Hello,

We sell toys for children from three years up, and next season we want a sporty robot. It should walk across a table or hard floor with its arms pumping, and do push-ups when it is laid on its front. It comes with two pairs of dumbbells, one pair in its fists and one spare. The child must be able to take them out and put them back. A dumbbell may weigh up to 15 g. Lights and music should play while it moves.

The robot has to fit our shelf display, 300 mm high, 200 mm wide and 200 mm deep, with its arms out, dumbbells in hand, and while it walks. With batteries and all dumbbells it may weigh 600 g. It runs on three AA cells (4.5 V) for 3 hours. Even on tired cells it should cross a metre of table in 30 seconds and do 25 push-ups a minute.

Children will grab the limbs, running or not. A forced arm must not break anything, and it should find its place again when the toy next runs. An elbow must take the 0.34 N m twist of EN 71-1, and a foot a 40 N tug forward or back. It must also survive drops from 850 mm. Use is indoors. We accept the usual small-parts warning for under-threes.

We expect to make 60,000 a year. This is a cheap toy, and the cost of parts and labour matters a great deal. We are a plastics moulding firm with an assembly line. Our people have screwdrivers, soldering irons and hand presses, but nobody on the line can time or adjust a mechanism. Slides in mould tools are expensive for us, so please use them only where nothing else will do.

Kind regards

The designer's answer:

**What a push-up costs**

The push-up sets the drive, so I start there. With the shoulders 203 mm above the floor, the head ends at 267 mm. I estimate 475 g ready to run, 4.7 N, with the centre of mass about 150 mm up. Lying down and pivoting on its toes, the robot puts 4.7 × 150/203 = 3.5 N on its fists, about 1.7 N each. I design for 2 N.

A straight arm, 90 mm from shoulder to grip, would ask 1.7 × 0.09 = 0.15 N m of each shoulder. I prefer a 40 mm upper arm with a forearm that always points forward. A rod inside the upper arm, from a fixed point at the shoulder to the elbow, makes a parallelogram. Now only the 40 mm counts: 0.07 N m per shoulder. Standing up, the same motion pumps the fists.

One cross shaft drives both shoulders. A crank of 6.5 mm throw rocks a 9.3 mm lever on it, which swings the arms through 2 × asin(6.5/9.3) = 89°, from straight ahead to hanging. At the worst point the crank needs about 0.08 N m, or 0.12 with friction.

**One motor, two moves**

Separate motors for arms and legs would be simple to control, but a second motor and gear train cost too much. One motor geared to everything would kick the legs during push-ups. So I use one 130-size motor and let its direction choose. A small swing gear rides on a carrier round the last pinion, braked by a curved spring washer. In one direction the drag carries it into the leg gear, and the robot walks. In the other it swings 20° clear, the legs stand still, and only the arms work. The switch reverses the motor at its two ends and is off in the middle.

Four acetal spur stages of 9 to 36 teeth, module 0.6, give 256:1 to the arm crank. Three of the wheels are the same cluster gear, so one mould serves them. At about 60 % efficiency, 2.4 mN m of stall torque on fresh cells becomes 0.37 N m. Worn cells give 1.7 mN m and 0.26 N m. A worm would save wheels, but at perhaps 35 % it leaves 0.15 N m on worn cells, too little to reset a displaced arm.

**Arms that give way**

A child will force an arm, so each shoulder has a clutch: a hexagonal hub, 9 mm across flats, between two sprung jaws. It holds 0.1 N m before friction and slips at about 0.15. Stops lie 3° beyond each end of the stroke. An arm left out of place meets one, and the motor clicks it back into step. The same trick frees the line from timing, since the hub may go on in any of six positions. Slipping both clutches takes about 0.24 N m at the crank. That is comfortable on fresh cells and tight on worn ones.

The elbow rod works on a short lever, only 6.6 × sin 42° = 4.4 mm with the arm at a stop. The 0.34 N m twist puts 0.34/0.0044 = 77 N in it. A harder pull of 20 N on the fist makes 226 N. Because its pegs stand on opposite faces, that bends the 3.2 × 3.6 mm section to about 130 MPa. Acetal would break, so this rod is die-cast zinc, which yields at about 210 MPa.

**Legs that roll one way**

Lifting the feet means shifting the weight sideways at every step. I keep both feet on the floor instead. Two cranks set 180° apart swing the legs 7° each way, and a levelling bar in each leg keeps the sole flat. Each foot has two rubber-tyred rollers with a ratchet, so it rolls forward and grips on the way back. The leg is 121 mm long, so each foot sweeps 29.6 mm and a turn gives 59 mm. Up to 3.4 mm a step is lost in the 12-tooth ratchets.

Held legs must not strip teeth. A coil spring presses the leg gear on six shallow dogs, which click over at about 0.04 N m. At the end of a stride, however, the crank is at its dead point and cannot yield. There a 40 N tug on the foot becomes 40 × 121/18 = 269 N at the crank pin, about 37 MPa in 5 mm of acetal. The acetal leg lever, 15 mm wide and 2.6 mm thick, sees 40 × 121/(2.6 × 15²/6) = 50 MPa at the hip; acetal yields at about 65 MPa. The sides of the lever's crank slot, 3.7 mm wide, may see more and are still to be worked out. The 4 mm steel hip axle sees about 154 MPa, and even soft steel bears 200. The leg cranks' shaft is also 4 mm, less a 0.45 mm flat at each end, and the load overhangs its bearing by some 7 mm, so it may see up to 269 × 7/5.3 = 355 MPa. That is too much for soft cold-heading steel, so this shaft is of a steel for 8.8 bolts, hardened and tempered to 640 MPa yield, which adds to its price.

**Shells and small metal**

The body, limbs and gear case are ABS, injection moulded as halves that part on one seam, with walls of 1.5 to 1.7 mm and draft, so they need no slides. The screws of the outer shells go in from the back or the inner sides. Gears, cranks, levers, clutch hubs and jaws are moulded acetal, which runs on steel and ABS with a little grease. Lenses are clear polystyrene, the visor is smoked polycarbonate and the treads are TPE. Short round shafts are cold headed, and the shoulder shaft is sawn from 3 mm hexagon bar. Battery contacts are stamped from nickel-plated steel strip. Slides remain on the shoulder spigot, the dumbbell handle and the stepped weights, where I found no straight pull.

The fists are closed rings with a 10.6 mm hole, so a dumbbell must come apart. Its weights snap on a 10.2 mm handle with about 20 N. A lid, glued in by hand, closes each weight. Its edge gives the glue at least 118 mm², so pulling a weight off puts 20/118 = 0.17 MPa in it.

**Cells and leads**

Three AA cells lie across a back pack behind a door with a captive screw. A strap fuse on the plus contact guards against shorts, and a smaller one on the board, not in the model yet, is to protect a blocked motor. The board sits on the gear case. Its sockets are keyed by type and number of ways, and they stay in reach while the back lies aside. Only the shoulder lamps' leads cross a joint, through an arc-shaped window in the spigot. Motor, switch, speaker, lamps, fuses, clips, pins and screws are bought.

**Putting it together**

The left half of the gear case takes the motor and the leg shaft, with its left crank already pressed on, from outside, and the gears from inside. Then the case is closed and screwed. The arm crank and the right leg crank press on up to their floors, and flats on the leg shaft set the leg cranks opposite each other. Feet close round their rollers, legs round the feet, and pods round their clutches. The limbs go on the gearbox, which is laid in the trunk front with the head. Then the leads are plugged in and the back is closed with five screws. For service the same five screws open it.

**Against the brief**

- Height: 267 mm of 300, met.
- Width: 157 mm of 200 over the shoulders, met.
- Depth: 167 mm of 200, from the dumbbells to the heel of a leg at full swing, met.
- Mass: about 500 g with spares, against 600; to be weighed.
- Walking: I expect about 41 mm/s on worn cells, against 33; to be tested.
- Push-ups: about 8,200 rpm on worn cells / 256 = 32 a minute, against 25; to be tested.
- Running time: 0.4 A × 3 h = 1.2 Ah, which alkaline AA cells hold. Whether they still give the 3.6 V of my worn-cell figures by then isn't shown: it must be read from their discharge curve at 0.4 A; to be tested.
- Dumbbell: about 12 g of 15, to be weighed. Its weights come off and on with about 20 N; whether small children manage that is to be tested.
- Lights and music: powered at both ends of the switch, but the board's sound chip is still to be chosen; to be tested.
- Elbow twist, foot tug and 850 mm drop: rod, crank pin, hip axle and the leg cranks' shaft bear the first two on paper. The lever does so at the hip, but must be widened if its slot proves too weak; all three to be tested.
- Forced arm: slips, and resets on fresh cells; on worn ones 0.26 N m against 0.24 is too close to show it. This is the thinnest margin, and clutch friction will scatter, so the clutch springs must become softer, yet still hold the push-up's 0.07 N m; to be tested. The elbow has no clutch, so a twisted forearm relies on the strength of its rod and of the 4.4 mm ABS post it turns on, which I have yet to work out for the 20 N pull.
- No timing on the line: met.
- Slides: only for the three pieces named above, met.
- Tools on the line: met, if the plugs' leads are bought ready crimped. The line has no ultrasonic welder, so the dumbbells' lids are glued by hand, as the lamps, chest lens and speaker are; that they hold well beyond the 20 N that pulls a weight off is to be tested. The swing gear's peg is staked with a soldering iron held in a hand press, at a heat low enough for acetal; the drag this leaves is to be tested.
- Cost: not costed; parts, moulds and labour at 60,000 a year must be priced before release.

Two more weak spots remain. The swing gear's drag depends on how its peg is staked, 3 N give or take 1 N; whether the gear still shifts at 2 N must be worked out. And a loose dumbbell handle, 44 mm long, fits the small-parts cylinder, so the box carries the small-parts warning for under-threes.

design.py (build123d, millimetres) builds the pieces and their assembly, and ends with product, the parts list, where each made piece names the folder of its shop programs. Its other words: bodies: what moves as one, the first standing still; joins: how the copies of a body hold; joints: a tree, each at 0 in the pose drawn; holds_by: the pair that keeps a setting, or hand, or load; stops: copies that meet at the end of a range; loops: pins that close a linkage; couples: gears, screws, belts and cables; followers: pushed along until they touch; rolls: how it runs on the floor; cables: drawn only; order: each copy with the way it comes from, and how far; show: about six seconds of the product at work; along: threaded on before the wire is fixed; beside: lies by the product; yearly: how many are made in a year; spec: the ratings, loads, sizes and flows of such a product; turn: leaves its place by turning; drives: what moves each axis; tools: tool points with their payload. Part 1 of 4:

FILE: design.py
"""A walking and push-up toy with one motor, standing with its arms out. Its left is +x."""
import math
from bisect import bisect
from functools import cache
from itertools import accumulate
from typing import NamedTuple

from build123d import *


# ---- Skeleton
SHOULDER_Z = 203
POD_X = 54  # seam of the upper arms
FOREARM_X = 58.5  # seam of the forearms
UPPER_ARM = 40
FOREARM = 50
HIP_Z = 138
ANKLE_Z = 17
LEG_X = 28  # seam of legs and feet
LEVEL_Y = 12  # the levelling bars hang this far behind the hips
ELBOW_ARM = 6.6  # short sides of the elbows' parallelograms
ELBOW_ARM_ANGLE = -45  # back and down

# ---- Mouldings
WALL = 1.7
DRAFT, SHUT_OFF = 1.5, 3  # degrees, on walls and where steel shuts on steel
RIB = 1.3
RUN = 0.1  # radial play of a moulded pivot
SCREW_D, SCREW_L = 2.6, 8  # tapping screws of the shells
PILOT_D, BOSS_D, BOSS_PROUD = 2.05, 5, 0.8
WELL_D, WELL_WALL, SEAT = 5.4, 1.2, 2.4  # screw wells; the head seats this far from the seam
SMALL_SCREW_D, SMALL_SCREW_L = 2.2, 6.5
SMALL_PILOT_D, SMALL_BOSS_D = 1.7, 4.2

# Each shell half lies on its seam: u across, v along, h up from the seam.
# An outline is corners (u, v) or (u, v, radius); a profile is (u or v, h); a row is (v, u0, u1, h, fullness).

# ---- Head
HELMET = [(11, 214.2), (18.8, 218.2), (23.3, 226), (24.4, 236), (23.4, 245.5), (19.3, 255), (11.8, 262.6), (0, 265.7)]  # (radius, v)
BROW = [(0, 236.4), (26.2, 236.4, 0.5), (26.2, 239.4, 0.5), (25.4, 240), (23.9, 247.5, 12), (21, 253), (0, 253)]
BROW_OUTLINE = [(21.4, 236), (21.4, 244.5), (11, 249.6, 30)]
JAW_OUTLINE, JAW_SIDE = [(12, 213.5), (28, 213.5), (28, 235.5), (12, 235.5)], [(214, 4), (220, 11.2, 6), (237, 11.6)]
EYE_WINDOW = [(0, 229.8), (7, 227), (18, 229.3), (19.6, 233), (19.4, 236.2)]
FACE_LINE = [(-17.5, 227), (-7, 224.8), (0, 227.4), (7, 224.8), (17.5, 227)]
MOUTH = [(-3, 221), (0, 219.4), (3, 221)]
HELMET_LINE_U = 12.6
CREST_HALF, CREST_RISE = 6.1, 1.3
EAR_Z = 239.5
EAR = [(0, 17), (10.9, 17), (10.6, 24.4, 1), (8, 26, 1), (5.2, 26.3), (4.8, 26.8, 0.5), (0.6, 27.2), (0, 27.2)]  # (radius, u)
EAR_NICKS = (237, 239, 241, 243)
EYE_X, EYE_Z = 9.5, 233
VISOR_T, EYE_PLATE_H, EYE_PLATE_T = 1.2, 9, 1.5
EYE_PLATE = [(19.2, -7, 1), (20.2, -3.5), (20.6, 0), (20.6, 2.8), (14, 5.5)]  # about the eyes; it follows the helmet, and covers both ends of the visor
EYE_PLATE_SCREWS = [(0, 244), (0, 222)]
HEAD_SCREWS = [(0, 258)]
SPEAKER_Z, SPEAKER_SEAT = 237, 14.5
SOUND_HOLE_D, SOUND_RING = 1.5, (5, 10)
DECK_Z = 213
NECK_HALF, NECK_COLLAR, NECK_FOOT_Z = 10.5, 12.5, 209.3

# ---- Trunk
RIBCAGE = [(29, 153, 4), (33.7, 160, 8), (33.7, 178, 4), (38, 183.5, 4), (38, DECK_Z, 4)]
RIBCAGE_H = {"front": 17.5, "back": 21}
TOWER = [(16.4, 186), (39, 186), (39, 219.5), (35, 228), (25.6, 228), (21.2, 219.4), (16.4, 214)]
TOWER_H, TOWER_EDGE, TOWER_SLOPE = 16.5, {"front": 0.6, "back": 1.2}, [(214, 20), (224.4, 12.5), (225, 8.6), (230, 5.5)]
YOKE, YOKE_SIDE = [(30.6, 203), (38.4, 203), (38.4, 219), (30.6, 219)], [(202, 19.4), (216.5, 19.4, 6), (220, 15)]
WAIST = [(144, -27.8, 27.8, 21.5, 3.4), (163, -27.8, 27.8, 21.5, 3.4)]
BELT = [(129, -33, 33, 25.4, 4.4), (140, -31.8, 31.8, 24.8, 4.2), (153, -29.5, 29.5, 23.8, 3.6)]
BELT_OUTLINE = [(35, 132.2), (35, 143), (27.5, 150.8)]
GUARD = [(26, 134), (31.5, 134), (31.5, 125.7), (38.4, 126.6), (36, 143), (26, 143)]
GUARD_TOP = [(22, 141.5), (37, 141.5), (36, 153.6), (31.8, 153.6), (27.5, 158), (22, 158)]
COD = [(0, 100.5), (7.4, 105.3), (11.3, 107), (11.9, 148)]
COD_SIDE = {"front": [(99, 11), (107, 21, 8), (126, 27.5, 20), (150, 28.3)], "back": [(99, 9), (108, 17, 8), (132, 26, 10), (150, 26.3)]}
WINGS = [(11, 125.5), (16.8, 129.5), (17.2, 135), (20, 137), (21.3, 147.7)]
WINGS_ACROSS = [(-23, 23.8), (-10, 27), (10, 27), (23, 23.8)]
COD_BARS = [(138.9, 9), (135.2, 7.8), (131.4, 6.3)]  # (v, half width)
COD_CHEVRON = [(-11.3, 146.5), (-8, 134.2), (-5.3, 127.6), (0, 124.6), (5.3, 127.6), (8, 134.2), (11.3, 146.5)]
COD_STUDS = [(119.3, 2.5), (113.8, 2.2), (109, 1.8)]  # (v, radius)
BUCKLE = [(5.4, 140.7), (7.4, 143), (7.4, 158.5)]
BUCKLE_H, KNOB_Z, KNOB_D, KNOB_TRAVEL = 31, 150, 7, 2.3
CHEST = [(10.8, 156), (15.7, 164.6), (22, 181), (25.3, 200), (22, 212.5)]
CHEST_CROWN, CHEST_AXIS = [(152, 29.3), (183, 37.2), (214, 36.2)], 9  # an arc, turned about a line this far behind the seam
CHEST_TOP = [(200, 43), (206.5, 30), (213, 15)]
SHIELD = [(7, 158.7), (12.6, 171), (14.8, 183), (13.4, 190.5), (7.5, 196)]
CHEST_SLOT = [(12.9, 189.8), (14.6, 187.8), (21, 193.3), (19.6, 195.4)]
CHEST_SEAM = [(9.9, 172), (14.3, 166.6)]
BEZEL_NICKS = range(-45, 46, 15)  # degrees, at each side of the lens
CHEST_VENT = [(3.6, 197), (6, 202)]
PEC = [(19, 170), (33, 180.5), (36.9, 183.9), (37.6, 195), (36.8, 206.3), (30.3, 209.8), (19, 202)]
PEC_ACROSS, PEC_ALONG = [(18, 33.8), (40, 22.6)], [(166, 22), (186, 31), (198, 34.5), (212, 19.5)]
PEC_RECESS = [(26.4, 183.8), (33.6, 191), (32.6, 197.6), (25.6, 193), (24.6, 186.5)]
ABS = [(12, 160), (24, 160), (26.6, 162.6), (29.2, 173), (32.5, 182), (32.5, 187), (12, 187)]
ABS_ACROSS = [(10, 29), (34, 20.5)]
ABS_RECESS = [(19.5, 163, 2.2), (24.2, 163, 2.2), (27, 175), (19.5, 170)]
STRAP_U = (17, 23)
COLLAR_RIBS = (-4.5, 0, 4.5)
HOSES = [((28.6, 217.6, 18), (21.6, 202.5, 27), 2.5), ((23, 217.4, 17.4), (18.6, 205.5, 27), 2.2)]  # from, to, radius
HOSE_SADDLE, HOSE_SADDLE_SIDE = [(13, 197), (28.4, 197), (28.4, 212), (30.4, 216.5), (20.8, 216.5)], [(202, 25.2), (217.5, 16)]
LENS_Z, LENS_D, LENS_SEAT_H, LENS_RING_H = 183, 23, 36.6, 38.6
LENS_TAB = (4, 1.2, 9.8)  # wide, thick, from the centre
DISH_H = 31  # floor of the reflector
HUMP = [(28.5, 153.8, 3), (33, 160.3, 8), (33, 178, 6), (36, 186, 6), (36, 211, 3)]
HUMP_H, HUMP_RIB_H, HUMP_RIB_U = 40.5, 42.5, 15.5
HUMP_NOTCH = [(6, 207.3), (6, 213)]
SPINE = [(10.5, 205), (10.5, 212.4)]
SPINE_H = 29
TURRET_R, TURRET_H = 7.3, 26
TRUNK_SCREWS = [(30.5, 218), (-30.5, 218), (24.5, 146.3), (-24.5, 146.3), (0, 112)]
LEG_OPENING, LEG_OPENING_H, LEG_OPENING_V = (12.4, 30.6), 14.6, {"front": (124.5, 135.4), "back": (131, 135.4)}
CASE_FOOT_ROOM = [(-13.2, 131), (13.2, 131), (13.2, 137), (-13.2, 137)]
DRIVE_ROOMS = [([(5, 182), (32, 182), (32, 203.6), (5, 203.6)], 22.5), ([(-22, 169), (-12, 169), (-12, 200), (-22, 200)], 19.6)]  # for the motor and the arm crank
BEARER_X, AXLE_STOP_X = 12.9, 28.4  # ribs

# ---- Battery bay for three IEC LR6 (AA) cells
CELL_D, CELL_L = 14.3, 50.3
CELL_PITCH, CELL_Z, CELL_Y = 14.8, 182.9, 31.5
BAY_HALF, BAY_FLOOR, DOOR_SEAT = 27.75, 24.2, 38.9
BAY_V = (CELL_Z - 1.5 * CELL_PITCH, CELL_Z + 1.5 * CELL_PITCH)
DOOR_SCREW, DOOR_SCREW_HEAD, DOOR_SCREW_NECK = (0, 157.6), 3.8, (1.6, 2)
DOOR_TAB_U, DOOR_TAB_W = 21, 6
STRIP_T, CONTACT_W, CONTACT_H, CONTACT_CORNER = 0.3, 10, 14.4, 0.5
DIMPLE_D, DIMPLE_H = 3, 0.7
TAB_W, TAB_DROP, TAB_REACH, SOLDER_HOLE = 3, 1.55, 5.5, (1.2, 3.8)  # each tab goes through the bay's floor and is bent over under it
CONTACT_X = BAY_HALF - 0.05  # backs of the contacts
PLUS_X = CONTACT_X - STRIP_T - DIMPLE_H
CELL_SPRING_D, CELL_SPRING_WIRE, CELL_SPRING_FREE = (8.4, 4.6), 0.6, 8.5  # 5 N on a cell of 49.2, 7 N on one of 50.5; the contacts' lips stop the cell before the spring is flat
CELL_SPRING_L = CONTACT_X - STRIP_T + PLUS_X - CELL_L

# ---- Electrics
BOARD_W, BOARD_L, BOARD_T = 24, 38, 1.6
BOARD_X, BOARD_AT = 12, (7.5, 181)  # on the gear case, where the open back leaves its sockets in reach
BOARD_CORNER, BOARD_SCREW_V, LAMP_LEGS, WIRE_D = 1, 15.5, 2.54, 0.8
CHEST_LAMP_D, CHEST_LAMP_H, CHEST_LAMP_LEGS = 5, 26.8, 2.4
LEAD_FORK = (24.2, 165, 10)  # u, v, h
FUSE_L, FUSE_W, FUSE_T, FUSE_TAB = 21, 5, 0.9, (6.5, 4, 0.13)  # a battery strap fuse
SERIES = {"PH": (2, 1.95, (-2.8, 1.7), 6, 8), "ZH": (1.5, 1.5, (-2.2, 1.3), 4.5, 5.6)}  # JST: pitch, end past the last pin, sides from the pins, height, height with the plug
CONNECTORS = {"Cell": ("PH", 2), "Motor": ("PH", 3), "Switch": ("PH", 4), "Head": ("ZH", 4), "Lamp": ("ZH", 2)}  # series and ways: no plug fits another kind's socket
SOCKETS = {"cells": ("Cell", 8, -2.4), "motor": ("Motor", -9.2, -9.5), "switch": ("Switch", 8, -12), "head": ("Head", 8.6, 6.2),
           "chest": ("Lamp", 8.6, 14.4), "left shoulder": ("Lamp", -9.4, 14.4), "right shoulder": ("Lamp", -9.4, 8)}  # middles of the rows of pins, which run along v
SPEAKER_D = 28  # outside diameter
SPEAKER_H = 5  # depth over all
SPEAKER_RIM = 2  # width of the gasket on the rim
SPEAKER_RIM_H = 0.6  # gasket thickness
SPEAKER_TRAY = 2.6  # basket depth, rim to floor
SPEAKER_FLOOR = 22  # diameter of the basket's floor
SPEAKER_CUP = 13.5  # magnet cup diameter
SPEAKER_VENT = 2.2  # vents in the floor
SWITCH_L, SWITCH_W, SWITCH_D, SWITCH_H = 13, 7, 6, 21
SWITCH_EARS, SWITCH_EAR_T, SWITCH_LEVER, SWITCH_SCREW_L = 9.5, 0.5, (3, 6), 5

# ---- Upper arms: v runs from the shoulder to the elbow, u is up
POD_R, POD_FLAT = 21.3, 14.6
POD_LENS_ANGLES, POD_LENS_D, POD_LENS_FLANGE, POD_LENS_SEAT = (-20, 200), 14, 16, 18.6
POD_LENS_KEY = 7.2  # a flat of the flange, this far from its middle, lies on a flat in the inner half
POD_RING = [(0, 15), (11.6, 15), (10.6, 19), (9, 21, 0.6), (6, 21.4), (0, 21.4)]  # (radius, distance from the shoulder)
BICEPS = [(-12.5, 8), (12.5, 8), (12.5, 27), (-12.5, 27)]
BICEPS_H = {"outer": 12, "inner": 11}
ARM_NECK_HALF, BARREL_R, BARREL_H = 10.4, 11.3, 7.6
ELBOW_CAP_R, ELBOW_CAP_H = 7.5, 10.2
HOSE_BED = [(-8, 4), (8, 4), (8, 25.5), (-8, 25.5)]
HOSE_BED_SIDE = [(2, 21.5), (27, 13.4)]
ARM_HOSE_U, ARM_HOSE_R, ARM_HOSE_RIBS = 3.4, 2.3, 7
VALVE = [(0, -5.6), (0.6, -5.6), (2.6, -5.3, 1.5), (4, -3, 1), (4, -1.2), (3.4, -1), (3.4, 3.8), (4.4, 4), (4.4, 5.4), (0.6, 5.8), (0, 5.8)]  # (radius, v)
VALVE_H = 20.2
ARM_SCREWS = [(0, -15.3), (5.3, 22)]
ELBOW_POST_D, LINK_T, LINK_HALF, PEG_D = 4.4, 2.8, 5.6, 3
ROD_T, ROD_W, ROD_PEG_D = 3.6, 3.2, 4
SPIGOT_D, SPIGOT_FLANGE_D, SPIGOT_FLAT, SPIGOT_X = 19, 22, 7.2, (34.5, POD_X - LINK_T / 2 - ROD_T - 0.4)
SPIGOT_FLANGE_X, SPIGOT_FACE_T = POD_X - POD_FLAT + WALL + 0.15, 3.4
SPIGOT_SLOT, SPIGOT_SLOT_W = TOWER[1][0] - WALL / 2 - 0.1 - SPIGOT_FLANGE_X, WALL + 0.4
STOP_EAR_HALF, STOP_EAR_R, STOP_EAR_H, OVERTRAVEL = 3, 13.6, 3, 3  # a forced arm meets its stop so many degrees past its stroke
LAMP_D, LAMP_H, LAMP_FLANGE, LAMP_LEG_L = 3, 5.16, 1, 4
POD_LAMP_SEAT = 0.6  # a lamp sits in a socket of each lens, this far from its base
WIRE_WINDOW = (5.9, 3.2, 35)  # the lamps' leads swing in this arc of the spigot: its radius, width and first angle
CLUTCH_AF, CLUTCH_H, CLUTCH_SLEEVE_D = 9, (0.5, 4.5), 5.4
JAW_PIVOT, JAW_SPRING_V, JAW_W, JAW_BACK = (4.6, -9.5), 12, 3, 4.2
SPRING_D, SPRING_WIRE, SPRING_COILS, SPRING_FREE, SPRING_FITTED, SPRING_FOOT = 4, 0.55, 5, 8.7, 6.8, 4.2

# ---- Forearms: v runs from the elbow to the grip
CUFF = {"outer": [(9, -13.6, 13.6, 12.6, 4), (18, -13.4, 13.4, 12.2, 4), (30, -10.8, 10.8, 10.4, 4), (39, -9.4, 9.4, 9.2, 4)],
        "inner": [(9, -13.6, 13.6, 10.4, 5), (18, -13.4, 13.4, 10.4, 5), (30, -10.8, 10.8, 9.8, 5), (39, -9.4, 9.4, 9, 5)]}
CUFF_V = 11.9
CHEEK = [(-12.5, -11.8, 11.8, 9, 2.8), (-4, -11.8, 11.8, 13, 2.8), (5, -12, 12, 15, 2.6), (13, -11.6, 11.6, 16.6, 2.2), (22, -9.5, 9.5, 13, 2.2), (31, -7, 7, 8.6, 2.2)]
CHEEK_GAP = 3.5
CAPSULE = [(6, 17), (14.8, 17), (14.4, 27), (11, 33), (6, 33)]
WRIST_V, WRIST_H = (36.3, 39.6), 10.6
FIST_HALF, FIST_V, FIST_H = 9.9, (38.5, 58.5), 9.5
FINGERS, FINGER_V = 4, (48, 61)
FINGER_GAP = 0.5
HAND_BACK = [(-8, 41.5), (8, 41.5), (8, 54), (-8, 54)]
GRIP_D = 10.6
FOREARM_SCREWS = [(0, 18), (0, 40.5)]
LINK_PEG = (0, 26.5)
FOREARM_PANEL = [(-8, 14), (8, 14), (8, 23), (4, 26), (6, 34), (-6, 34), (-4, 26), (-8, 23)]

# ---- Legs: u runs from front to back
THIGH = {"outer": [(82, -22.5, 14.5, 13, 3), (92, -24, 16, 14.4, 3), (104, -24.5, 16.5, 14.8, 3), (115, -24, 16, 13.6, 3), (127, -22.5, 15, 9.6, 3)],
         "inner": [(82, -22.5, 14.5, 14.6, 2.8), (92, -24, 16, 15, 2.8), (104, -24.5, 16.5, 15.2, 2.8), (115, -24, 16, 15.3, 2.8), (127, -22.5, 15, 15.3, 2.8)]}
THIGH_V = (85.5, 123.3)
THIGH_PANEL = [(-3, 92), (9, 92), (9, 116), (-3, 116)]
LEG_NECK = {"outer": [(118, -13, 13, 2.2, 3.4), (133, -13, 13, 2.2, 3.4)], "inner": [(118, -13, 13, 13.3, 3.4), (133, -13, 13, 13.3, 3.4)]}
KNEE = [(44, -20, 13.5, 11.5, 3.2), (66, -20.5, 13.5, 11.8, 3.2), (90, -19.5, 13, 11.5, 3.2)]
KNEE_AT = (1, 70)
KNEE_CAP = {"outer": [(0, -4), (15.3, -4), (14.6, 13.5, 4), (9.5, 19.6, 9), (4, 21.4, 2), (0, 21.4)],
            "inner": [(0, -4), (15.3, -4), (14.6, 13.6, 2.5), (9.6, 17.4, 1), (7.6, 17.4), (7, 16.7), (0, 16.7)]}
KNEE_STRIP = [(-22.3, 61), (-12, 61), (-12, 87), (-22.3, 87)]
KNEE_STRIP_H, KNEE_RIBS = 6.8, (73.5, 77.6, 81.7)
KNEE_PAD = [(40, -23.5, -3, 10.6, 2.6), (52, -23.8, -3, 10.6, 2.6), (62, -25.5, -3, 10.5, 2.6), (68, -25, -4, 9, 2.6), (72, -23.5, -6, 5.5, 2.6)]
KNEE_PAD_OUTLINE = [(-30, 42), (0, 42), (0, 62), (-16, 66.5), (-30, 72)]
SPAT = [(16, -37, 8, 22.4, 2.7), (27, -35.8, 8, 22, 2.7), (36, -32.5, 6, 20.4, 2.7), (47, -26.5, 3, 17, 2.7), (57, -20.5, 1, 13.5, 2.7)]
SPAT_OUTLINE = [(-42, 27), (-8, 21), (-8, 56), (-30, 46)]
SPAT_BAND = [(-40, 34), (-16, 29.6)]
SPAT_TAB, SPAT_TAB_H = (28, 31.4), 4
CALF = {"outer": [(4, -8, 15, 27, 3.4), (11, -15, 23, 31, 3.4), (22, -19.5, 29.5, 30.5, 3.2), (33, -20.5, 29.5, 28, 3), (45, -18.5, 24, 24, 2.8), (56, -14, 17, 19, 2.8), (64, -9, 12, 13, 2.8)],
        "inner": [(4, -8, 15, 22, 4.5), (11, -15, 23, 22.8, 4.5), (22, -19.5, 29.5, 23, 4), (33, -20.5, 29.5, 22, 3.4), (45, -18.5, 24, 18.6, 2.8), (56, -14, 17, 14.6, 2.8), (64, -9, 12, 10, 2.8)]}
CALF_V = 7
FOOT_OPENING = [(-30, 0), (38, 0), (38, 23), (20, 26.5), (-16, 26.5), (-30, 22)]
FOOT_OPENING_H = 19.6
SPUR = [(20, -5, 17, 26, 2.6), (26, -7, 19, 31, 2.4), (32.5, -7, 19, 33.8, 2.2), (40, -5, 16, 29.5, 2.4), (51, -1, 11, 18.5, 2.6)]
CALF_VENTS = [(0, 50), (4.5, 50)]
ANKLE_VENTS = [(1, 14), (7, 14)]
LEG_SCREWS = [(-15.5, 104.5), (-20.5, 30.5), (19.5, 36)]
LEVER_PEGS, LEVER_PEG_D, LEVER_HALF = [(0, 117), (0, 93)], 5, 7.5  # pegs, lever, crank and axle bear 45 N on a foot
ANKLE_PEG_D = 5.6

# ---- Feet
SOLE_V = 1
TOE = [(-50, SOLE_V), (-21, SOLE_V), (-21, 18.6), (-32, 17.6), (-46.4, 14.6)]
TOE_PLAN = {"outer": [(-53, 7), (-39, 21.5), (-19, 23)], "inner": [(-53, 7), (-39, 20), (-19, 21.2)]}
TOE_FRONT = [(0, 23.6), (13, 20.9), (20, 16)]
INSTEP = [(-26, SOLE_V + 0.15), (40, SOLE_V + 0.15), (40, 7), (27, 17), (15, 23), (-8, 23), (-26, 19)]
INSTEP_H, INSTEP_FRONT = 18.6, [(12, 20.5), (25, 11)]
HEEL = [(27, SOLE_V + 0.3), (39.4, SOLE_V + 0.3), (39.4, 5.5), (27, 9)]
HEEL_H = 20.4
HEEL_SPUR = [(25, SOLE_V + 0.45), (46, SOLE_V + 0.45), (46, 6), (32, 17), (25, 17.6)]
TOE_BUMPS = [([(-45.2, 11), (-23, 11), (-23, 20.6), (-43.5, 19.6, 5)], 7.2), ([(-40.5, 11), (-24, 11), (-24, 19.3), (-39, 18.6, 3.5)], 15.8)]
TOE_BLOCK = [(-34.5, SOLE_V + 0.3), (-19.5, SOLE_V + 0.3), (-22, 15.5), (-30.5, 14.5)]
TOE_BLOCK_H = {"outer": 24.2, "inner": 22.2}
TOE_RECESS = [(-31, 4), (-22.6, 4), (-24, 12.5), (-29, 12)]
FOOT_SCREWS = [(-41.3, 7.2), (30, 6)]
ROLLERS_U, ROLLER_V, ROLLER_D, ROLLER_L, TREAD_D, TREAD_W = (-28.5, 17), 6.4, 9, 15.4, 13, 8
RATCHET_D, RATCHET_TEETH, RATCHET_W, RATCHET_DEPTH = 10, 12, 3.5, 0.9
PAWL_PIVOT = (8.2, 5.6)  # behind and above the roller's axle
PAWL_BITE = 72  # the pawl's tip lies at this angle on the ratchet
PAWL_FACE, PAWL_HORN = (0.5, 1.2), (-0.8, 4)  # the top of its face and the point of its horn, from the tip
BAR_H, BAR_T, BAR_W, BAR_EYE_D = 0.3, 2.6, 4, 5.6
BAR_SHANK, BAR_KNEE = (4.5, 10), 58  # from here up the bar is cranked forward, to pass knee and neck
FOOT_PIN_L, FOOT_PIN_SLOT = 24, 0.4

# ---- Gearbox. Places are (y, z).
MODULE, PINION_TEETH, WHEEL_TEETH, SWING_TEETH, LEG_TEETH = 0.6, 9, 36, 14, 24
SHIFT, STUB, BACKLASH = 0.4, 0.12, 0.12  # profile shift and shortened tips, in modules; play in mm
PINION_W, WHEEL_W, OUTPUT_W = 4, 2.5, 3.2
STAGE = MODULE * (PINION_TEETH + WHEEL_TEETH) / 2
STAGE_STEP = 3.3  # from one cluster gear to the next, along x
CASE_X, CASE_HALF, CASE_WALL = -3, 9.6, 1.5
CASE = [(-6, 132.8, 4), (12.4, 132.8, 4), (17, 137, 4), (17.5, 160, 6), (22.5, 172, 10), (22.5, 193, 10), (8, 209, 6), (-14, 208, 4), (-22.9, 203.5, 4), (-22.9, 171, 10), (-11.5, 163, 3), (-10.5, 150, 6)]
CASE_SCREWS = [(11, 195.9), (4, 144.6), (-15.6, 199.6)]
PIN_D, PIN_L = 2, 20  # ISO 2338
SHAFT_D, SHOULDER_AF, SHOULDER_SHAFT_L, SHOULDER_LEAD = 3, 3, 115, 0.45
SHOULDER_CORNER = SHOULDER_AF / math.sqrt(3)
HIP_AXLE_D, HIP_AXLE_L, LEVEL_AXLE_L, SHAFT_LEAD = 4, 60, 56, 0.3
CLIP_X, CLIP_GROOVE, CLIP_D, CLIP_GAP, CLIP_T = 27.3, 3.2, 7, 2.7, 0.6  # DIN 6799
ARM_SHAFT_L, ARM_COLLAR = 23.2, (4.6, 0.6)
LEG_SHAFT_D, LEG_SHAFT_L, LEG_FLAT = 4, 33, 0.45
LEG_JOURNAL_D, LEG_JOURNAL_X = 7.4, 9.6
DOGS, DOG_W, DOG_H = 6, 1.6, 0.5  # the leg gear drives the right crank through these, and slips at 0.04 N m
LEG_GEAR_W, LEG_GEAR_X = 2.8, -5.8
LEG_SPRING_D, LEG_SPRING_WIRE, LEG_SPRING_COILS, LEG_SPRING_FREE = 6.2, 0.7, 8, 20
LEG_SPRING_FITTED = LEG_JOURNAL_X - DOG_H - LEG_GEAR_X
TRUNNION_X, HIP_TRUNNION_D, SHOULDER_TRUNNION_D = 15, 7.2, 9
LEG_THROW, LEG_PHASE, LEG_PIN_D, ARM_THROW, ROCKER_R = 2.2, 21, 5, 6.5, 9.3
CRANK_X, LEVER_X, LEVER_T = (13, 17.4), 17.8, 2.6
MOTOR_D, MOTOR_FLATS, MOTOR_L, MOTOR_CAP, MOTOR_BOSS, MOTOR_SHAFT = 20.1, 15.1, 25, 5, (6.1, 1.6), (2, 9)  # size 130
CRADLE_L, BEARING_BOSS = 10, 1.3
SWING_W, WASHER_T, STAKE_D, STAKE_H = 3.1, 0.8, 4.2, 0.8  # the swing gear runs between a curved spring washer and the staked head of its peg
WASHER_D, WASHER_HOLE, WASHER_FREE = 6.2, 3.4, 1.2  # 7.6 N/mm: 3 N as fitted, and 1 N more or less as the staking scatters
GEAR_BEARINGS = {"third": 82, "arm": 147.5, "second": 56, "first": 146, "motor": 164.5}  # direction of each axle from the one that it is set out from
LEG_CRANK_AT, THIRD_REACH = (0, 156), 14.6
SWING = 20  # degrees that the carrier swings out of mesh

# ---- Dumbbells
DISCS, DISC_PITCH, TIP = (16.2, 13.7, 11.3, 8.8), 4.5, (3.6, 22)  # radii; the tip's radius and height
HEX_AF, HEX_L, HEX_DOME = 28.5, 17.5, 1.5
HANDLE_D, HANDLE_L, PLUG_D, PLUG_L = 10.2, 20.6, 8, 11.6
LID_T, ROUND_LID_D = 1.5, 27.2
SOCKET_L, SOCKET_SLIT, BARB, BARB_RAMP = 9.6, 2, 0.35, 0.75  # its four fingers snap into a groove of the plug, on and off with about 20 N
SPARES = [(-72, -86, 59), (78, -72, 122)]  # x, y and heading of the hexagonal pair on the floor


# ---------------------------------------------------------------- shaping helpers
class Form(NamedTuple):
    """A shell half: its outside, the room that the mould's core takes out of it, and what stands past the seam."""
    skin: Part
    hollow: Part
    proud: list = []


def polar(radius, angle, about=(0, 0)):
    return about[0] + radius * math.cos(math.radians(angle)), about[1] + radius * math.sin(math.radians(angle))


def flipped(points, side=-1):
    return [(side * p[0], *p[1:]) for p in points]


def both(points):
    """A whole outline from its right half."""
    return [*points, *flipped([p for p in reversed(points) if p[0]])]


def reaching(points, by):
    """An outline whose lowest u is carried further, so that its room runs into its neighbour's."""
    least = min(p[0] for p in points)
    return [(p[0] - by * (p[0] == least), *p[1:]) for p in points]


def oblong(u0, u1, v0, v1, radius=0):
    return [(u0, v0, radius), (u1, v0, radius), (u1, v1, radius), (u0, v1, radius)]


def moved_in(points, *steps):
    """An outline moved inward by each of the steps, as corners (place, radius). Sides that would vanish are left out."""
    points = [(Vector(*p[:2]), p[2] if len(p) > 2 else 0) for p in points]
    if sum(a.cross(b).Z for (a, _), (b, _) in zip(points, points[1:] + points[:1])) < 0:
        points.reverse()
    sides = [(a, (b - a).normalized(), r) for (a, r), (b, _) in zip(points, points[1:] + points[:1])]

    def corner(before, after, by):
        (p, d, _), (q, e, r) = before, after
        p, q, turn = p + Vector(-d.Y, d.X) * by, q + Vector(-e.Y, e.X) * by, d.cross(e).Z
        return p + d * ((q - p).cross(e).Z / turn), max(r - math.copysign(1, turn) * by, 0.3) if r else 0

    while True:
        rings = [[corner(sides[k - 1], side, by) for k, side in enumerate(sides)] for by in steps]
        lengths = [min((ring[(k + 1) % len(sides)][0] - ring[k][0]).dot(side[1]) for ring in rings) for k, side in enumerate(sides)]
        if min(lengths) > 0.05:
            return rings
        del sides[lengths.index(min(lengths))]


def rounded(corners):
    """The closed wire through corners (place, radius)."""
    arcs = []
    for k, (p, radius) in enumerate(corners):
        (a, ra), (b, rb) = corners[k - 1], corners[(k + 1) % len(corners)]
        d, e = (a - p).normalized(), (b - p).normalized()
        half = math.radians(d.get_angle(e)) / 2
        leg = min(radius / math.tan(half), (a - p).length * (0.49 if ra else 0.9), (b - p).length * (0.49 if rb else 0.9))
        arcs.append((p + d * leg, p + (d + e).normalized() * (leg * (1 - math.sin(half)) / math.cos(half)), p + e * leg) if radius else (p,))
    edges = []
    for before, arc in zip(arcs[-1:] + arcs, arcs):
        edges += [Edge.make_line(before[-1], arc[0]), *([Edge.make_three_point_arc(*arc)] if arc[1:] else [])]
    return Wire(edges)


def profile(points, wall=0):
    return Face(rounded(moved_in(points, wall)[0]))


def creases(solid, above):
    """The sharp edges of a solid that reach above a height."""
    faces = {}
    for face in solid.faces():
        for edge in face.edges():
            faces.setdefault(edge, []).append(face)
    return [e for e, f in faces.items() if len(f) == 2 and (e @ 0.5).Z > above + 0.01 and f[0].normal_at(e @ 0.5).get_angle(f[1].normal_at(e @ 0.5)) > 6]


def pad(points, height, wall=0, edge=0, caps=(), base=0, lean=DRAFT, datum=0):
    """A drafted block on an outline, trimmed by caps, its edges rounded. With wall: the room inside it."""
    low, high = base - 0.5 * (wall > 0), height - wall
    rings = moved_in(points, *(wall + (h - datum) * math.tan(math.radians(lean)) for h in (low, high)))
    under, over = ([p + Vector(0, 0, h) for p, _ in ring] for ring, h in zip(rings, (low, high)))
    sides = [[under[k - 1], under[k], over[k], over[k - 1]] for k in range(len(under))]
    solid = Solid(Shell([Face(Wire.make_polygon(f)) for f in (under[::-1], over, *sides)])).fix()
    radii = {((a + b) / 2): r for a, b, (_, r) in zip(under, over, rings[0]) if r}
    for radius in sorted(set(radii.values())):
        spots = [p for p, r in radii.items() if r == radius]
        solid = solid.fillet(radius, [min(solid.edges(), key=lambda e: (e @ 0.5 - p).length) for p in spots])
    for cap in caps:
        solid = (solid & cap).solid()
    return solid.fillet(edge - max(wall, 0), creases(solid, low)).solid() if edge - max(wall, 0) > 0.25 else solid.solid()


def roof(along, points, wall=0):
    """All that lies under a profile, which runs along "u" or "v"."""
    (a, b), (c, d) = (Vector(*p[:2]) for p in points[:2]), (Vector(*p[:2]) for p in points[-2:])
    first, last = a + (a - b).normalized() * 4, d + (d - c).normalized() * 4
    outline = [(first.X - 90, -9), (last.X + 90, -9), (last.X + 90, last.Y + 0.1), (last.X, last.Y), *points[-2:0:-1], (first.X, first.Y), (first.X - 90, first.Y + 0.1)]
    plane = Plane.XZ.offset(-300) if along == "u" else Plane.YZ.offset(-300)
    return Solid.extrude(plane * profile(outline, wall), plane.z_dir * 600)


def spun(points, axis=Axis.Z, wall=0):
    """A solid of revolution from a profile (radius, place along the axis) that starts and ends on the axis."""
    whole = profile(both(points[1:-1]), wall)
    face = (whole & Face.make_rect(200, 900, Plane((100, 0, 0)))).face()
    across = Vector(0, 0, -1) if abs(axis.direction.Z) < 0.5 else Vector(1, 0, 0)
    return Solid.revolve(Plane(axis.position, x_dir=across, z_dir=across.cross(axis.direction)) * face, 360, axis)


def upper(solid, wall=0):
    """What lies above the seam; a room reaches a little below it."""
    return (solid & Solid.make_box(900, 900, 200, Plane((-450, -450, -0.5 * (wall > 0))))).solid()


def lower(solid):
    """What stands past the seam."""
    return (solid & Solid.make_box(900, 900, 200, Plane((-450, -450, -200)))).solid()


def post(at, d, low, high, lean=0):
    """A round post along h, d across at its low end."""
    far = d - 2 * (high - low) * math.tan(math.radians(lean))
    return Solid.make_cone(d / 2, far / 2, high - low, Plane((*at, low))) if lean else Solid.make_cylinder(d / 2, high - low, Plane((*at, low)))


def core_pin(at, d, low, high):
    """A drafted hole that is d across at its high end, and opens toward low."""
    return post(at, d + 2 * (high - low) * math.tan(math.radians(0.6)), low, high, 0.6)


def funnel(at, d, low, lead):
    """The lead-in of a hole whose mouth is at low."""
    return post(at, d + 2 * lead, low, low + lead + 0.1, 45)


def slot_pin(at, travel, d, low, high, lead):
    """A drafted slot along u that is d wide at its high end, with a lead-in at low."""
    wide = d + 2 * (high - low) * math.tan(math.radians(0.6))
    with BuildPart() as slot:
        for h, width in ((low - 0.1, wide + 2 * lead + 0.2), (low + lead, wide), (high, d)):
            with BuildSketch(Plane((*at, h))):
                SlotCenterToCenter(travel, width)
        loft(ruled=True)
    return slot.part


def lying(v, d, reach=50):
    """A cylinder that lies across, its axis in the seam."""
    return Solid.make_cylinder(d / 2, 2 * reach, Plane((-reach, v, 0), x_dir=(0, 0, -1), z_dir=(1, 0, 0)))


def stroke(path, width=0.5):
    """The outline of a line drawn along a path."""
    path = [Vector(*p) for p in path]
    ways = [(b - a).normalized() for a, b in zip(path, path[1:])]
    outs = [Vector(-(d + e).Y, (d + e).X) * (width / 2 / (1 + d.dot(e))) for d, e in zip(ways[:1] + ways, ways + ways[-1:])]
    return [(p.X, p.Y) for p in (*(p + o for p, o in zip(path, outs)), *(p - o for p, o in zip(path[::-1], outs[::-1])))]


def stencil(points, base=1):
    """A straight prism on an outline, for sinking or raising it a few tenths."""
    return Solid.extrude(Plane.XY.offset(base) * profile(points), (0, 0, 60))


def arch(v, u0, u1, high, fullness, low):
    """One section of a sculpted body: an arch from u0 to u1 that leans in by the draft."""
    mid, half, rise = (u0 + u1) / 2, (u1 - u0) / 2, high - low
    lean = rise * math.tan(math.radians(DRAFT + 1))
    turns = [k * math.pi / 200 for k in range(201)]
    ups = [math.sin(t) ** (2 / fullness) if 0 < k < 200 else 0 for k, t in enumerate(turns)]
    fine = [Vector(mid + (half - lean * r) * math.copysign(abs(math.cos(t)) ** (2 / fullness), math.cos(t)), v, low + rise * r) for t, r in zip(turns, ups)]
    run = [0, *accumulate((b - a).length for a, b in zip(fine, fine[1:]))]
    spots = [(bisect(run, s := run[-1] * k / 12) - 1, s) for k in range(1, 12)]
    points = [fine[0], *(fine[i] + (fine[i + 1] - fine[i]) * ((s - run[i]) / (run[i + 1] - run[i])) for i, s in spots), fine[-1]]
    ways = [Vector(-lean, 0, way * rise).normalized() * (run[-1] / 12) for way in (1, -1)]
    return Wire([Edge.make_spline(points, ways, parameters=list(range(13)), scale=False), Edge.make_line(fine[-1], fine[0])])


def swell(rows, wall=0):
    """A sculpted body, lofted along v through rows at even steps. With wall: the room inside it."""
    rates = [[(q - p) / (b[0] - a[0]) for p, q in zip(a, b)] for a, b in zip(rows, rows[1:])]
    slopes = [rates[0], *([2 * p * q / (p + q) if p * q > 0 else 0 for p, q in zip(a, b)] for a, b in zip(rates, rates[1:])), rates[-1]]
    sections, count = [], 2 if len(rows) == 2 else 2 * len(rows) - 1
    for i in range(count):
        v = rows[0][0] + (rows[-1][0] - rows[0][0]) * i / (count - 1)
        k = min(bisect([r[0] for r in rows], v), len(rows) - 1) - 1
        step = rows[k + 1][0] - rows[k][0]
        t = (v - rows[k][0]) / step
        row = [(1 + 2 * t) * (1 - t) ** 2 * a + t * (1 - t) ** 2 * step * p + t * t * (3 - 2 * t) * b + t * t * (t - 1) * step * q for a, b, p, q in zip(rows[k], rows[k + 1], slopes[k], slopes[k + 1])]
        grow = [wall * math.hypot(1, p + (q - p) * t) for p, q in zip(slopes[k], slopes[k + 1])]
        sections.append(arch(v, row[1] + grow[1], row[2] - grow[2], row[3] - grow[3], row[4], -0.5 * (wall > 0)))
    return Solid.make_loft(sections)


def trimmed(rows, outline, wall=0):
    """A sculpted body cut off at a drafted outline."""
    return (swell(rows, wall) & pad(outline, 38, wall, base=-2)).solid()


def tube(at, outside, bore, low, high=45):
    """A drafted boss that stands on the shell's wall and ends at low."""
    return post(at, outside, low, high, -0.6) - post(at, bore, low, high, 0.55)


def rib(u0, u1, v0, v1, low=-1):
    """A drafted rib that stands on the shell's wall and ends at low."""
    return pad(oblong(u0, u1, v0, v1), 60, base=low, lean=-0.6, datum=low)


def pilot_bosses(places):
    """Screw bosses, and their ends, which stand past the seam and set the halves to each other."""
    bosses = [tube(p, BOSS_D, PILOT_D, -BOSS_PROUD) for p in places]
    return bosses, [lower(boss) for boss in bosses]


def screw_wells(places):
    """Screw wells: the pits from outside, their walls inside, and the holes in their floors."""
    return ([post(p, WELL_D, SEAT, 60, -0.75) for p in places], [post(p, WELL_D + 2 * WELL_WALL, -1, 60, -0.75) for p in places],
            [post(p, BOSS_D + 0.2, -1, BOSS_PROUD + 0.1) + post(p, SCREW_D + 0.2, 0, SEAT + 0.3) for p in places])


def moulded(form):
    """The shell half that a form describes."""
    with BuildPart() as half:
        add(form.skin)
        add(form.hollow, mode=Mode.SUBTRACT)
        if form.proud:
            add(form.proud)
    return half.part


def other_hand(shape):
    return shape.mirror(Plane.YZ)


# ---------------------------------------------------------------- layout of the drive, as places (y, z) and angles about x
def bearing(a, b):
    return math.degrees(math.atan2(b[1] - a[1], b[0] - a[0]))


def meshing(at, teeth, angle, other_at, other_teeth):
    """The angle at which a second gear's teeth lie in the gaps of the first."""
    line = bearing(at, other_at)
    return line + 180 + (line - angle) * teeth / other_teeth + 180 / other_teeth


THIRD_AT = polar(THIRD_REACH, GEAR_BEARINGS["third"], LEG_CRANK_AT)
ARM_CRANK_AT = polar(STAGE, GEAR_BEARINGS["arm"], THIRD_AT)
SECOND_AT = polar(STAGE, GEAR_BEARINGS["second"], THIRD_AT)
FIRST_AT = polar(STAGE, GEAR_BEARINGS["first"], SECOND_AT)
MOTOR_AT = polar(STAGE, GEAR_BEARINGS["motor"], FIRST_AT)
SHOULDER_AT, HIP_AT, LEVEL_AT = (0, SHOULDER_Z), (0, HIP_Z), (LEVEL_Y, HIP_Z)
CARRIER_L, SWING_REACH = 7.1, MODULE * (SWING_TEETH + LEG_TEETH) / 2
CARRIER_ANGLE = bearing(THIRD_AT, LEG_CRANK_AT) + math.degrees(math.acos((CARRIER_L ** 2 + THIRD_REACH ** 2 - SWING_REACH ** 2) / (2 * CARRIER_L * THIRD_REACH)))
SWING_AT = polar(CARRIER_L, CARRIER_ANGLE, THIRD_AT)
CARRIER_R, CARRIER_T, STOP_D = 3.4, 1.7, 2.4  # its end is wider than the washer, so that only the carrier meets the stops
CARRIER_STOPS = [polar(CARRIER_R + STOP_D / 2, CARRIER_ANGLE + swing + way, polar(CARRIER_L, CARRIER_ANGLE + swing, THIRD_AT)) for swing, way in ((0, -90), (SWING, 90))]

# Along x: the cluster gears step from the motor's wall toward the robot's right.
MOTOR_X, CASE_ROOM = CASE_X + CASE_HALF, CASE_HALF - CASE_WALL
CLUSTER_X = [CASE_X + CASE_ROOM - 1 - k * STAGE_STEP for k in range(3)]
OUTPUT_X = CLUSTER_X[2] - WHEEL_W - 0.6
CARRIER_X = CASE_X - CASE_ROOM + 0.1  # the wall guides it
ARM_GEAR_L = OUTPUT_X - (CASE_X - CASE_ROOM) - BEARING_BOSS - 0.2 - ARM_COLLAR[1]
ARM_SHAFT_X = MOTOR_X - ARM_SHAFT_L
ARM_COLLAR_AT = OUTPUT_X - ARM_GEAR_L - ARM_COLLAR[1] - ARM_SHAFT_X  # along its shaft

# The arm crank rocks the shoulders through twice the angle whose sine is throw over rocker; it stands at the dead point with the arms up.
SHOULDER_SWING = 2 * math.degrees(math.asin(ARM_THROW / ROCKER_R))
CRANK_REACH, CHORD = math.dist(ARM_CRANK_AT, SHOULDER_AT), math.sqrt(ROCKER_R ** 2 - ARM_THROW ** 2)
CONROD_L = math.sqrt(CRANK_REACH ** 2 - CHORD ** 2)
CONROD_ANGLE = bearing(ARM_CRANK_AT, SHOULDER_AT) - math.degrees(math.asin(CHORD / CRANK_REACH))
ARM_PIN_AT = polar(-ARM_THROW, CONROD_ANGLE, ARM_CRANK_AT)
ROCKER_PIN_AT = polar(CONROD_L, CONROD_ANGLE, ARM_PIN_AT)
ROCKER_ANGLE = bearing(SHOULDER_AT, ROCKER_PIN_AT)
CONROD_T, ROCKER_X, ROCKER_T, ROCKER_JOURNAL_D = 2.4, 20.5, 2.5, 6.4
CONROD_GUIDE = (-1, 6, 193, 194.6)  # a rib on the gear case and one in the trunk keep the rod on its two pegs

LEG_PIN_ANGLE = {1: 90 + LEG_PHASE, -1: 270 + LEG_PHASE}
LEG_PIN_AT = {side: polar(LEG_THROW, angle, LEG_CRANK_AT) for side, angle in LEG_PIN_ANGLE.items()}
STRIDE = {side: bearing(HIP_AT, pin) - 90 for side, pin in LEG_PIN_AT.items()}
LEG_L = HIP_Z - ANKLE_Z
ANKLE_AT = {side: polar(LEG_L, angle - 90, HIP_AT) for side, angle in STRIDE.items()}
HIP_SWING = math.degrees(math.asin(LEG_THROW / math.dist(HIP_AT, LEG_CRANK_AT)))
HUB_X = (TRUNNION_X + 0.3, CLIP_X - 0.1)  # the hubs of the leg levers
BOARD_SCREWS = [(BOARD_AT[0], BOARD_AT[1] + way * BOARD_SCREW_V) for way in (1, -1)]


# ---------------------------------------------------------------- head
def helmet(wall=0):
    line = Edge.make_spline(HELMET, [polar(1, 17), (-1, 0)], scale=False)
    ways = [line.tangent_at(Vector(*p)) for p in HELMET]
    points = [Vector(*p) + Vector(-w.Y, w.X) * wall for p, w in zip(HELMET, ways)]
    chin, crown = Vector(0, points[0].Y - 1.5), Vector(0, points[-1].Y)
    face = Face(Wire([Edge.make_spline([*points[:-1], crown], [ways[0], ways[-1]], scale=False), *Wire.make_polygon([crown, chin, points[0]], close=False).edges()]))
    return upper(Solid.revolve(face.rotate(Axis.Y, 90), 360, Axis.Y), wall)


def neck(half, low, high, wall=0, base=0):
    return pad(oblong(-half, half, low, high), half, wall, caps=[roof("u", [(-half - 1, 2), (-half + 1.5, half - 0.5, 7), (half - 1.5, half - 0.5, 7), (half + 1, 2)], wall)], base=base)


def ears(wall=0):
    return [upper(spun(EAR, Axis((0, EAR_Z, 0), (side, 0, 0)), wall), wall) for side in (1, -1)]

def head_skin(front):
    with BuildPart() as skin:
        add(helmet())
        add(ears())
        add([neck(NECK_HALF, NECK_FOOT_Z + 0.5, DECK_Z + 1), neck(NECK_COLLAR, NECK_FOOT_Z, DECK_Z - WALL - 0.1), neck(NECK_COLLAR, DECK_Z + 0.1, DECK_Z + 5)])
        crest = oblong(-CREST_HALF, CREST_HALF, 250, 270)
        add((pad(crest, 15 if front else 3.5) & helmet(-CREST_RISE)).solid())
        lines = [stencil(stroke([(side * HELMET_LINE_U, 250 if front else 224), (side * HELMET_LINE_U, 262)]), 3) for side in (1, -1)]
        if front:
            add((upper(spun(BROW, Axis.Y)) & pad(both(BROW_OUTLINE), 40, base=-1)).solid())
            add([(pad(flipped(JAW_OUTLINE, side), 40, base=-1, caps=[roof("v", JAW_SIDE)]) & helmet(-0.5)).solid() for side in (1, -1)])
            add(stencil(oblong(-CREST_HALF + 2.4, CREST_HALF - 2.4, 250, 270), 9) - helmet(-0.2), mode=Mode.SUBTRACT)
            add([stencil(stroke(line, 0.7)) - helmet(0.35) for line in (MOUTH, FACE_LINE)], mode=Mode.SUBTRACT)
            add(pad(both(EYE_WINDOW), 40, base=5, lean=-4, datum=12), mode=Mode.SUBTRACT)
            add([stencil(flipped(oblong(24.6, 28, v - 0.3, v + 0.3), side), 6.5) for v in EAR_NICKS for side in (1, -1)], mode=Mode.SUBTRACT)
        else:
            holes = [(0, SPEAKER_Z), *(polar(r, 90 + 360 * k / (6 * n), (0, SPEAKER_Z)) for n, r in enumerate(SOUND_RING, 1) for k in range(6 * n))]
            add([post(p, SOUND_HOLE_D, SPEAKER_SEAT + 1, 30) for p in holes], mode=Mode.SUBTRACT)
            add(screw_wells(HEAD_SCREWS)[0], mode=Mode.SUBTRACT)
        add([line - helmet(0.3) for line in lines], mode=Mode.SUBTRACT)
    return skin.part


def head_room():
    return [helmet(WALL), *ears(WALL + 0.9), neck(NECK_HALF, NECK_FOOT_Z - 4, DECK_Z + 8, WALL)]


@cache
def head_front_form():
    bosses, ends = pilot_bosses(HEAD_SCREWS)
    with BuildPart() as hollow:
        add(head_room())
        add([*bosses, *(tube(p, SMALL_BOSS_D, SMALL_PILOT_D, EYE_PLATE_H) for p in EYE_PLATE_SCREWS)], mode=Mode.SUBTRACT)
    return Form(head_skin(True), hollow.part, ends)


@cache
def head_back_form():
    _, walls, holes = screw_wells(HEAD_SCREWS)
    with BuildPart() as hollow:
        add(head_room())
        seat = tube((0, SPEAKER_Z), SPEAKER_D + 2.6, SPEAKER_D - 3, SPEAKER_SEAT - 1.5) - post((0, SPEAKER_Z), SPEAKER_D + 0.3, 0, SPEAKER_SEAT)
        add([*walls, seat], mode=Mode.SUBTRACT)
        add(holes)
    return Form(head_skin(False), hollow.part)


def make_head_front():
    return moulded(head_front_form())


def make_head_back():
    return moulded(head_back_form())


# ---------------------------------------------------------------- trunk
def chest_crown(wall=0):
    arc = [Vector(0, v, h - wall) for v, h in CHEST_CROWN]
    ends = [Vector(0, p.Y, -CHEST_AXIS) for p in (arc[-1], arc[0])]
    face = Face(Wire([Edge.make_three_point_arc(*arc), *Wire.make_polygon([arc[-1], *ends, arc[0]], close=False).edges()]))
    axis = Axis((0, 0, -CHEST_AXIS), (0, 1, 0))
    return Solid.revolve(face.rotate(axis, -90), 180, axis)


def pec_roof(side, wall=0):
    return roof("u", sorted(flipped(PEC_ACROSS, side)), wall)


def abs_roof(side, wall=0):
    return roof("u", sorted(flipped(ABS_ACROSS, side)), wall)


def trunk_masses(face, wall=0):
    """The bodies that make up the "front" or "back" of the trunk."""
    masses = [pad(both(RIBCAGE), RIBCAGE_H[face], wall, 3), swell(WAIST, wall), trimmed(BELT, both(BELT_OUTLINE), wall),
              pad(both(COD), 40, wall, 1, [roof("v", COD_SIDE[face], wall)])]
    for side in (1, -1):
        masses += [pad(flipped(TOWER, side), TOWER_H, wall, TOWER_EDGE[face], [roof("v", TOWER_SLOPE, wall)] * (face == "front")),
                   pad(flipped(GUARD, side), 10, wall, 1), pad(flipped(GUARD_TOP, side), 11.5, wall, 1)]
    if face == "front":
        masses += [pad(both(CHEST), 45, wall, 0.8, [chest_crown(wall), roof("v", CHEST_TOP, wall)]), pad(both(BUCKLE), BUCKLE_H, wall, 0.6, base=15, datum=BUCKLE_H),
                   pad(both(WINGS), 40, wall, 0.6, [roof("u", WINGS_ACROSS, wall)], datum=25)]
        for side in (1, -1):
            masses += [pad(flipped(reaching(PEC, 1.5 * wall), side), 45, wall, 0.8, [pec_roof(side, wall), roof("v", PEC_ALONG, wall)], base=5),
                       pad(flipped(reaching(ABS, 2 * wall), side), 45, wall, 1.2, [abs_roof(side, wall)], base=8),
                       pad(flipped(HOSE_SADDLE, side), 30, wall, caps=[roof("v", HOSE_SADDLE_SIDE, wall)], base=8, datum=16)]
    else:
        masses += [pad(both(HUMP), HUMP_H, wall, 2, base=10, lean=1), pad(both(SPINE), SPINE_H, wall, 1, base=12, datum=12)]
        masses += [spun([(0, 8), (TURRET_R, 8), (TURRET_R - 0.6, TURRET_H, 3.5), (0, TURRET_H)], Axis((*p, 0), (0, 0, 1)), wall) for p in TRUNK_SCREWS[:2]]
    return masses


def hump_ribs(wall=0):
    return [pad(flipped([(HUMP_RIB_U, 154.2), (28, 154.2, 3), (32.5, 160.5, 8), (32.5, 178, 6), (35.5, 186, 6), (35.5, 211.6, 3), (HUMP_RIB_U, 211.6)], side), HUMP_RIB_H, wall, 2, base=15, lean=1) for side in (1, -1)]


def trunk_openings(face):
    """Notches in the seam for neck, shoulder spigots and legs."""
    arch_of_opening = [(10, LEG_OPENING_H), (LEG_OPENING[1] - 2, LEG_OPENING_H), (LEG_OPENING[1] + 1, LEG_OPENING_H - 4.5)]
    spigot = lying(SHOULDER_Z, SPIGOT_D + 2 * RUN)
    flats = [pad(flipped(oblong(34.5, 40.5, SHOULDER_Z - SPIGOT_FLAT - 0.25, SHOULDER_Z + SPIGOT_FLAT + 0.25), side), 12, base=-0.5, lean=1) for side in (1, -1)]
    lead_ins = [pad(flipped(oblong(34, 41, SHOULDER_Z - SPIGOT_FLAT - 1.1, SHOULDER_Z + SPIGOT_FLAT + 1.1), side), 1.6, base=-0.4, lean=35) for side in (1, -1)]
    return [neck(NECK_HALF + 0.15, DECK_Z - 4, DECK_Z + 1.5, base=-0.5), pad(CASE_FOOT_ROOM, LEG_OPENING_H - 0.4, base=-0.5, lean=SHUT_OFF, datum=7), *((spigot & f).solid() for f in flats), *lead_ins,
            *(pad(flipped(oblong(*LEG_OPENING, *LEG_OPENING_V[face]), side), LEG_OPENING_H + 1, base=-0.5, lean=SHUT_OFF, datum=5, caps=[roof("u", sorted(flipped(arch_of_opening, side)))]) for side in (1, -1))]


def trunk_ribs(face):
    """Bearers for the gearbox's three trunnions and the ends of the hip axle."""
    def bearer(side, v0, v1):
        return rib(*sorted((side * BEARER_X, side * (BEARER_X + RIB))), v0, v1)

    seat, slot = HIP_TRUNNION_D / 2 + 0.05, SHAFT_D / 2 + 0.3
    flank = seat * math.sqrt(2) - slot
    fork = both([(seat + 0.05, -3), (seat, flank + slot - seat), (slot, flank), (slot - 0.1, LEVEL_Y + 2)])  # the levelling axle passes here
    notch = lying(HIP_Z, 2 * seat) if face == "front" else Solid.extrude(Plane((-30, HIP_Z, 0), x_dir=(0, 1, 0), z_dir=(1, 0, 0)) * profile(fork), (60, 0, 0))
    hips = [bearer(side, HIP_Z - 13, HIP_Z + 7) - notch for side in (1, -1)]
    stops = [rib(*sorted((side * AXLE_STOP_X, side * (AXLE_STOP_X + 2.2))), HIP_Z - 2.9, HIP_Z + 5) - lying(HIP_Z, HIP_AXLE_D + 0.15) for side in (1, -1)]
    ties = [rib(*sorted((side * (BEARER_X - 2), side * (BEARER_X + 0.5))), HIP_Z - 14, HIP_Z - 7.4) for side in (1, -1)]
    return [*hips, *stops, *ties, bearer(-1 if face == "front" else 1, SHOULDER_Z - 7.5, DECK_Z) - lying(SHOULDER_Z, SHOULDER_TRUNNION_D + 0.1)]


def waist_straps():
    return [(stencil(flipped(oblong(*STRAP_U, 148, 161), side), 8) & swell(WAIST, -0.7)).solid() for side in (1, -1)]
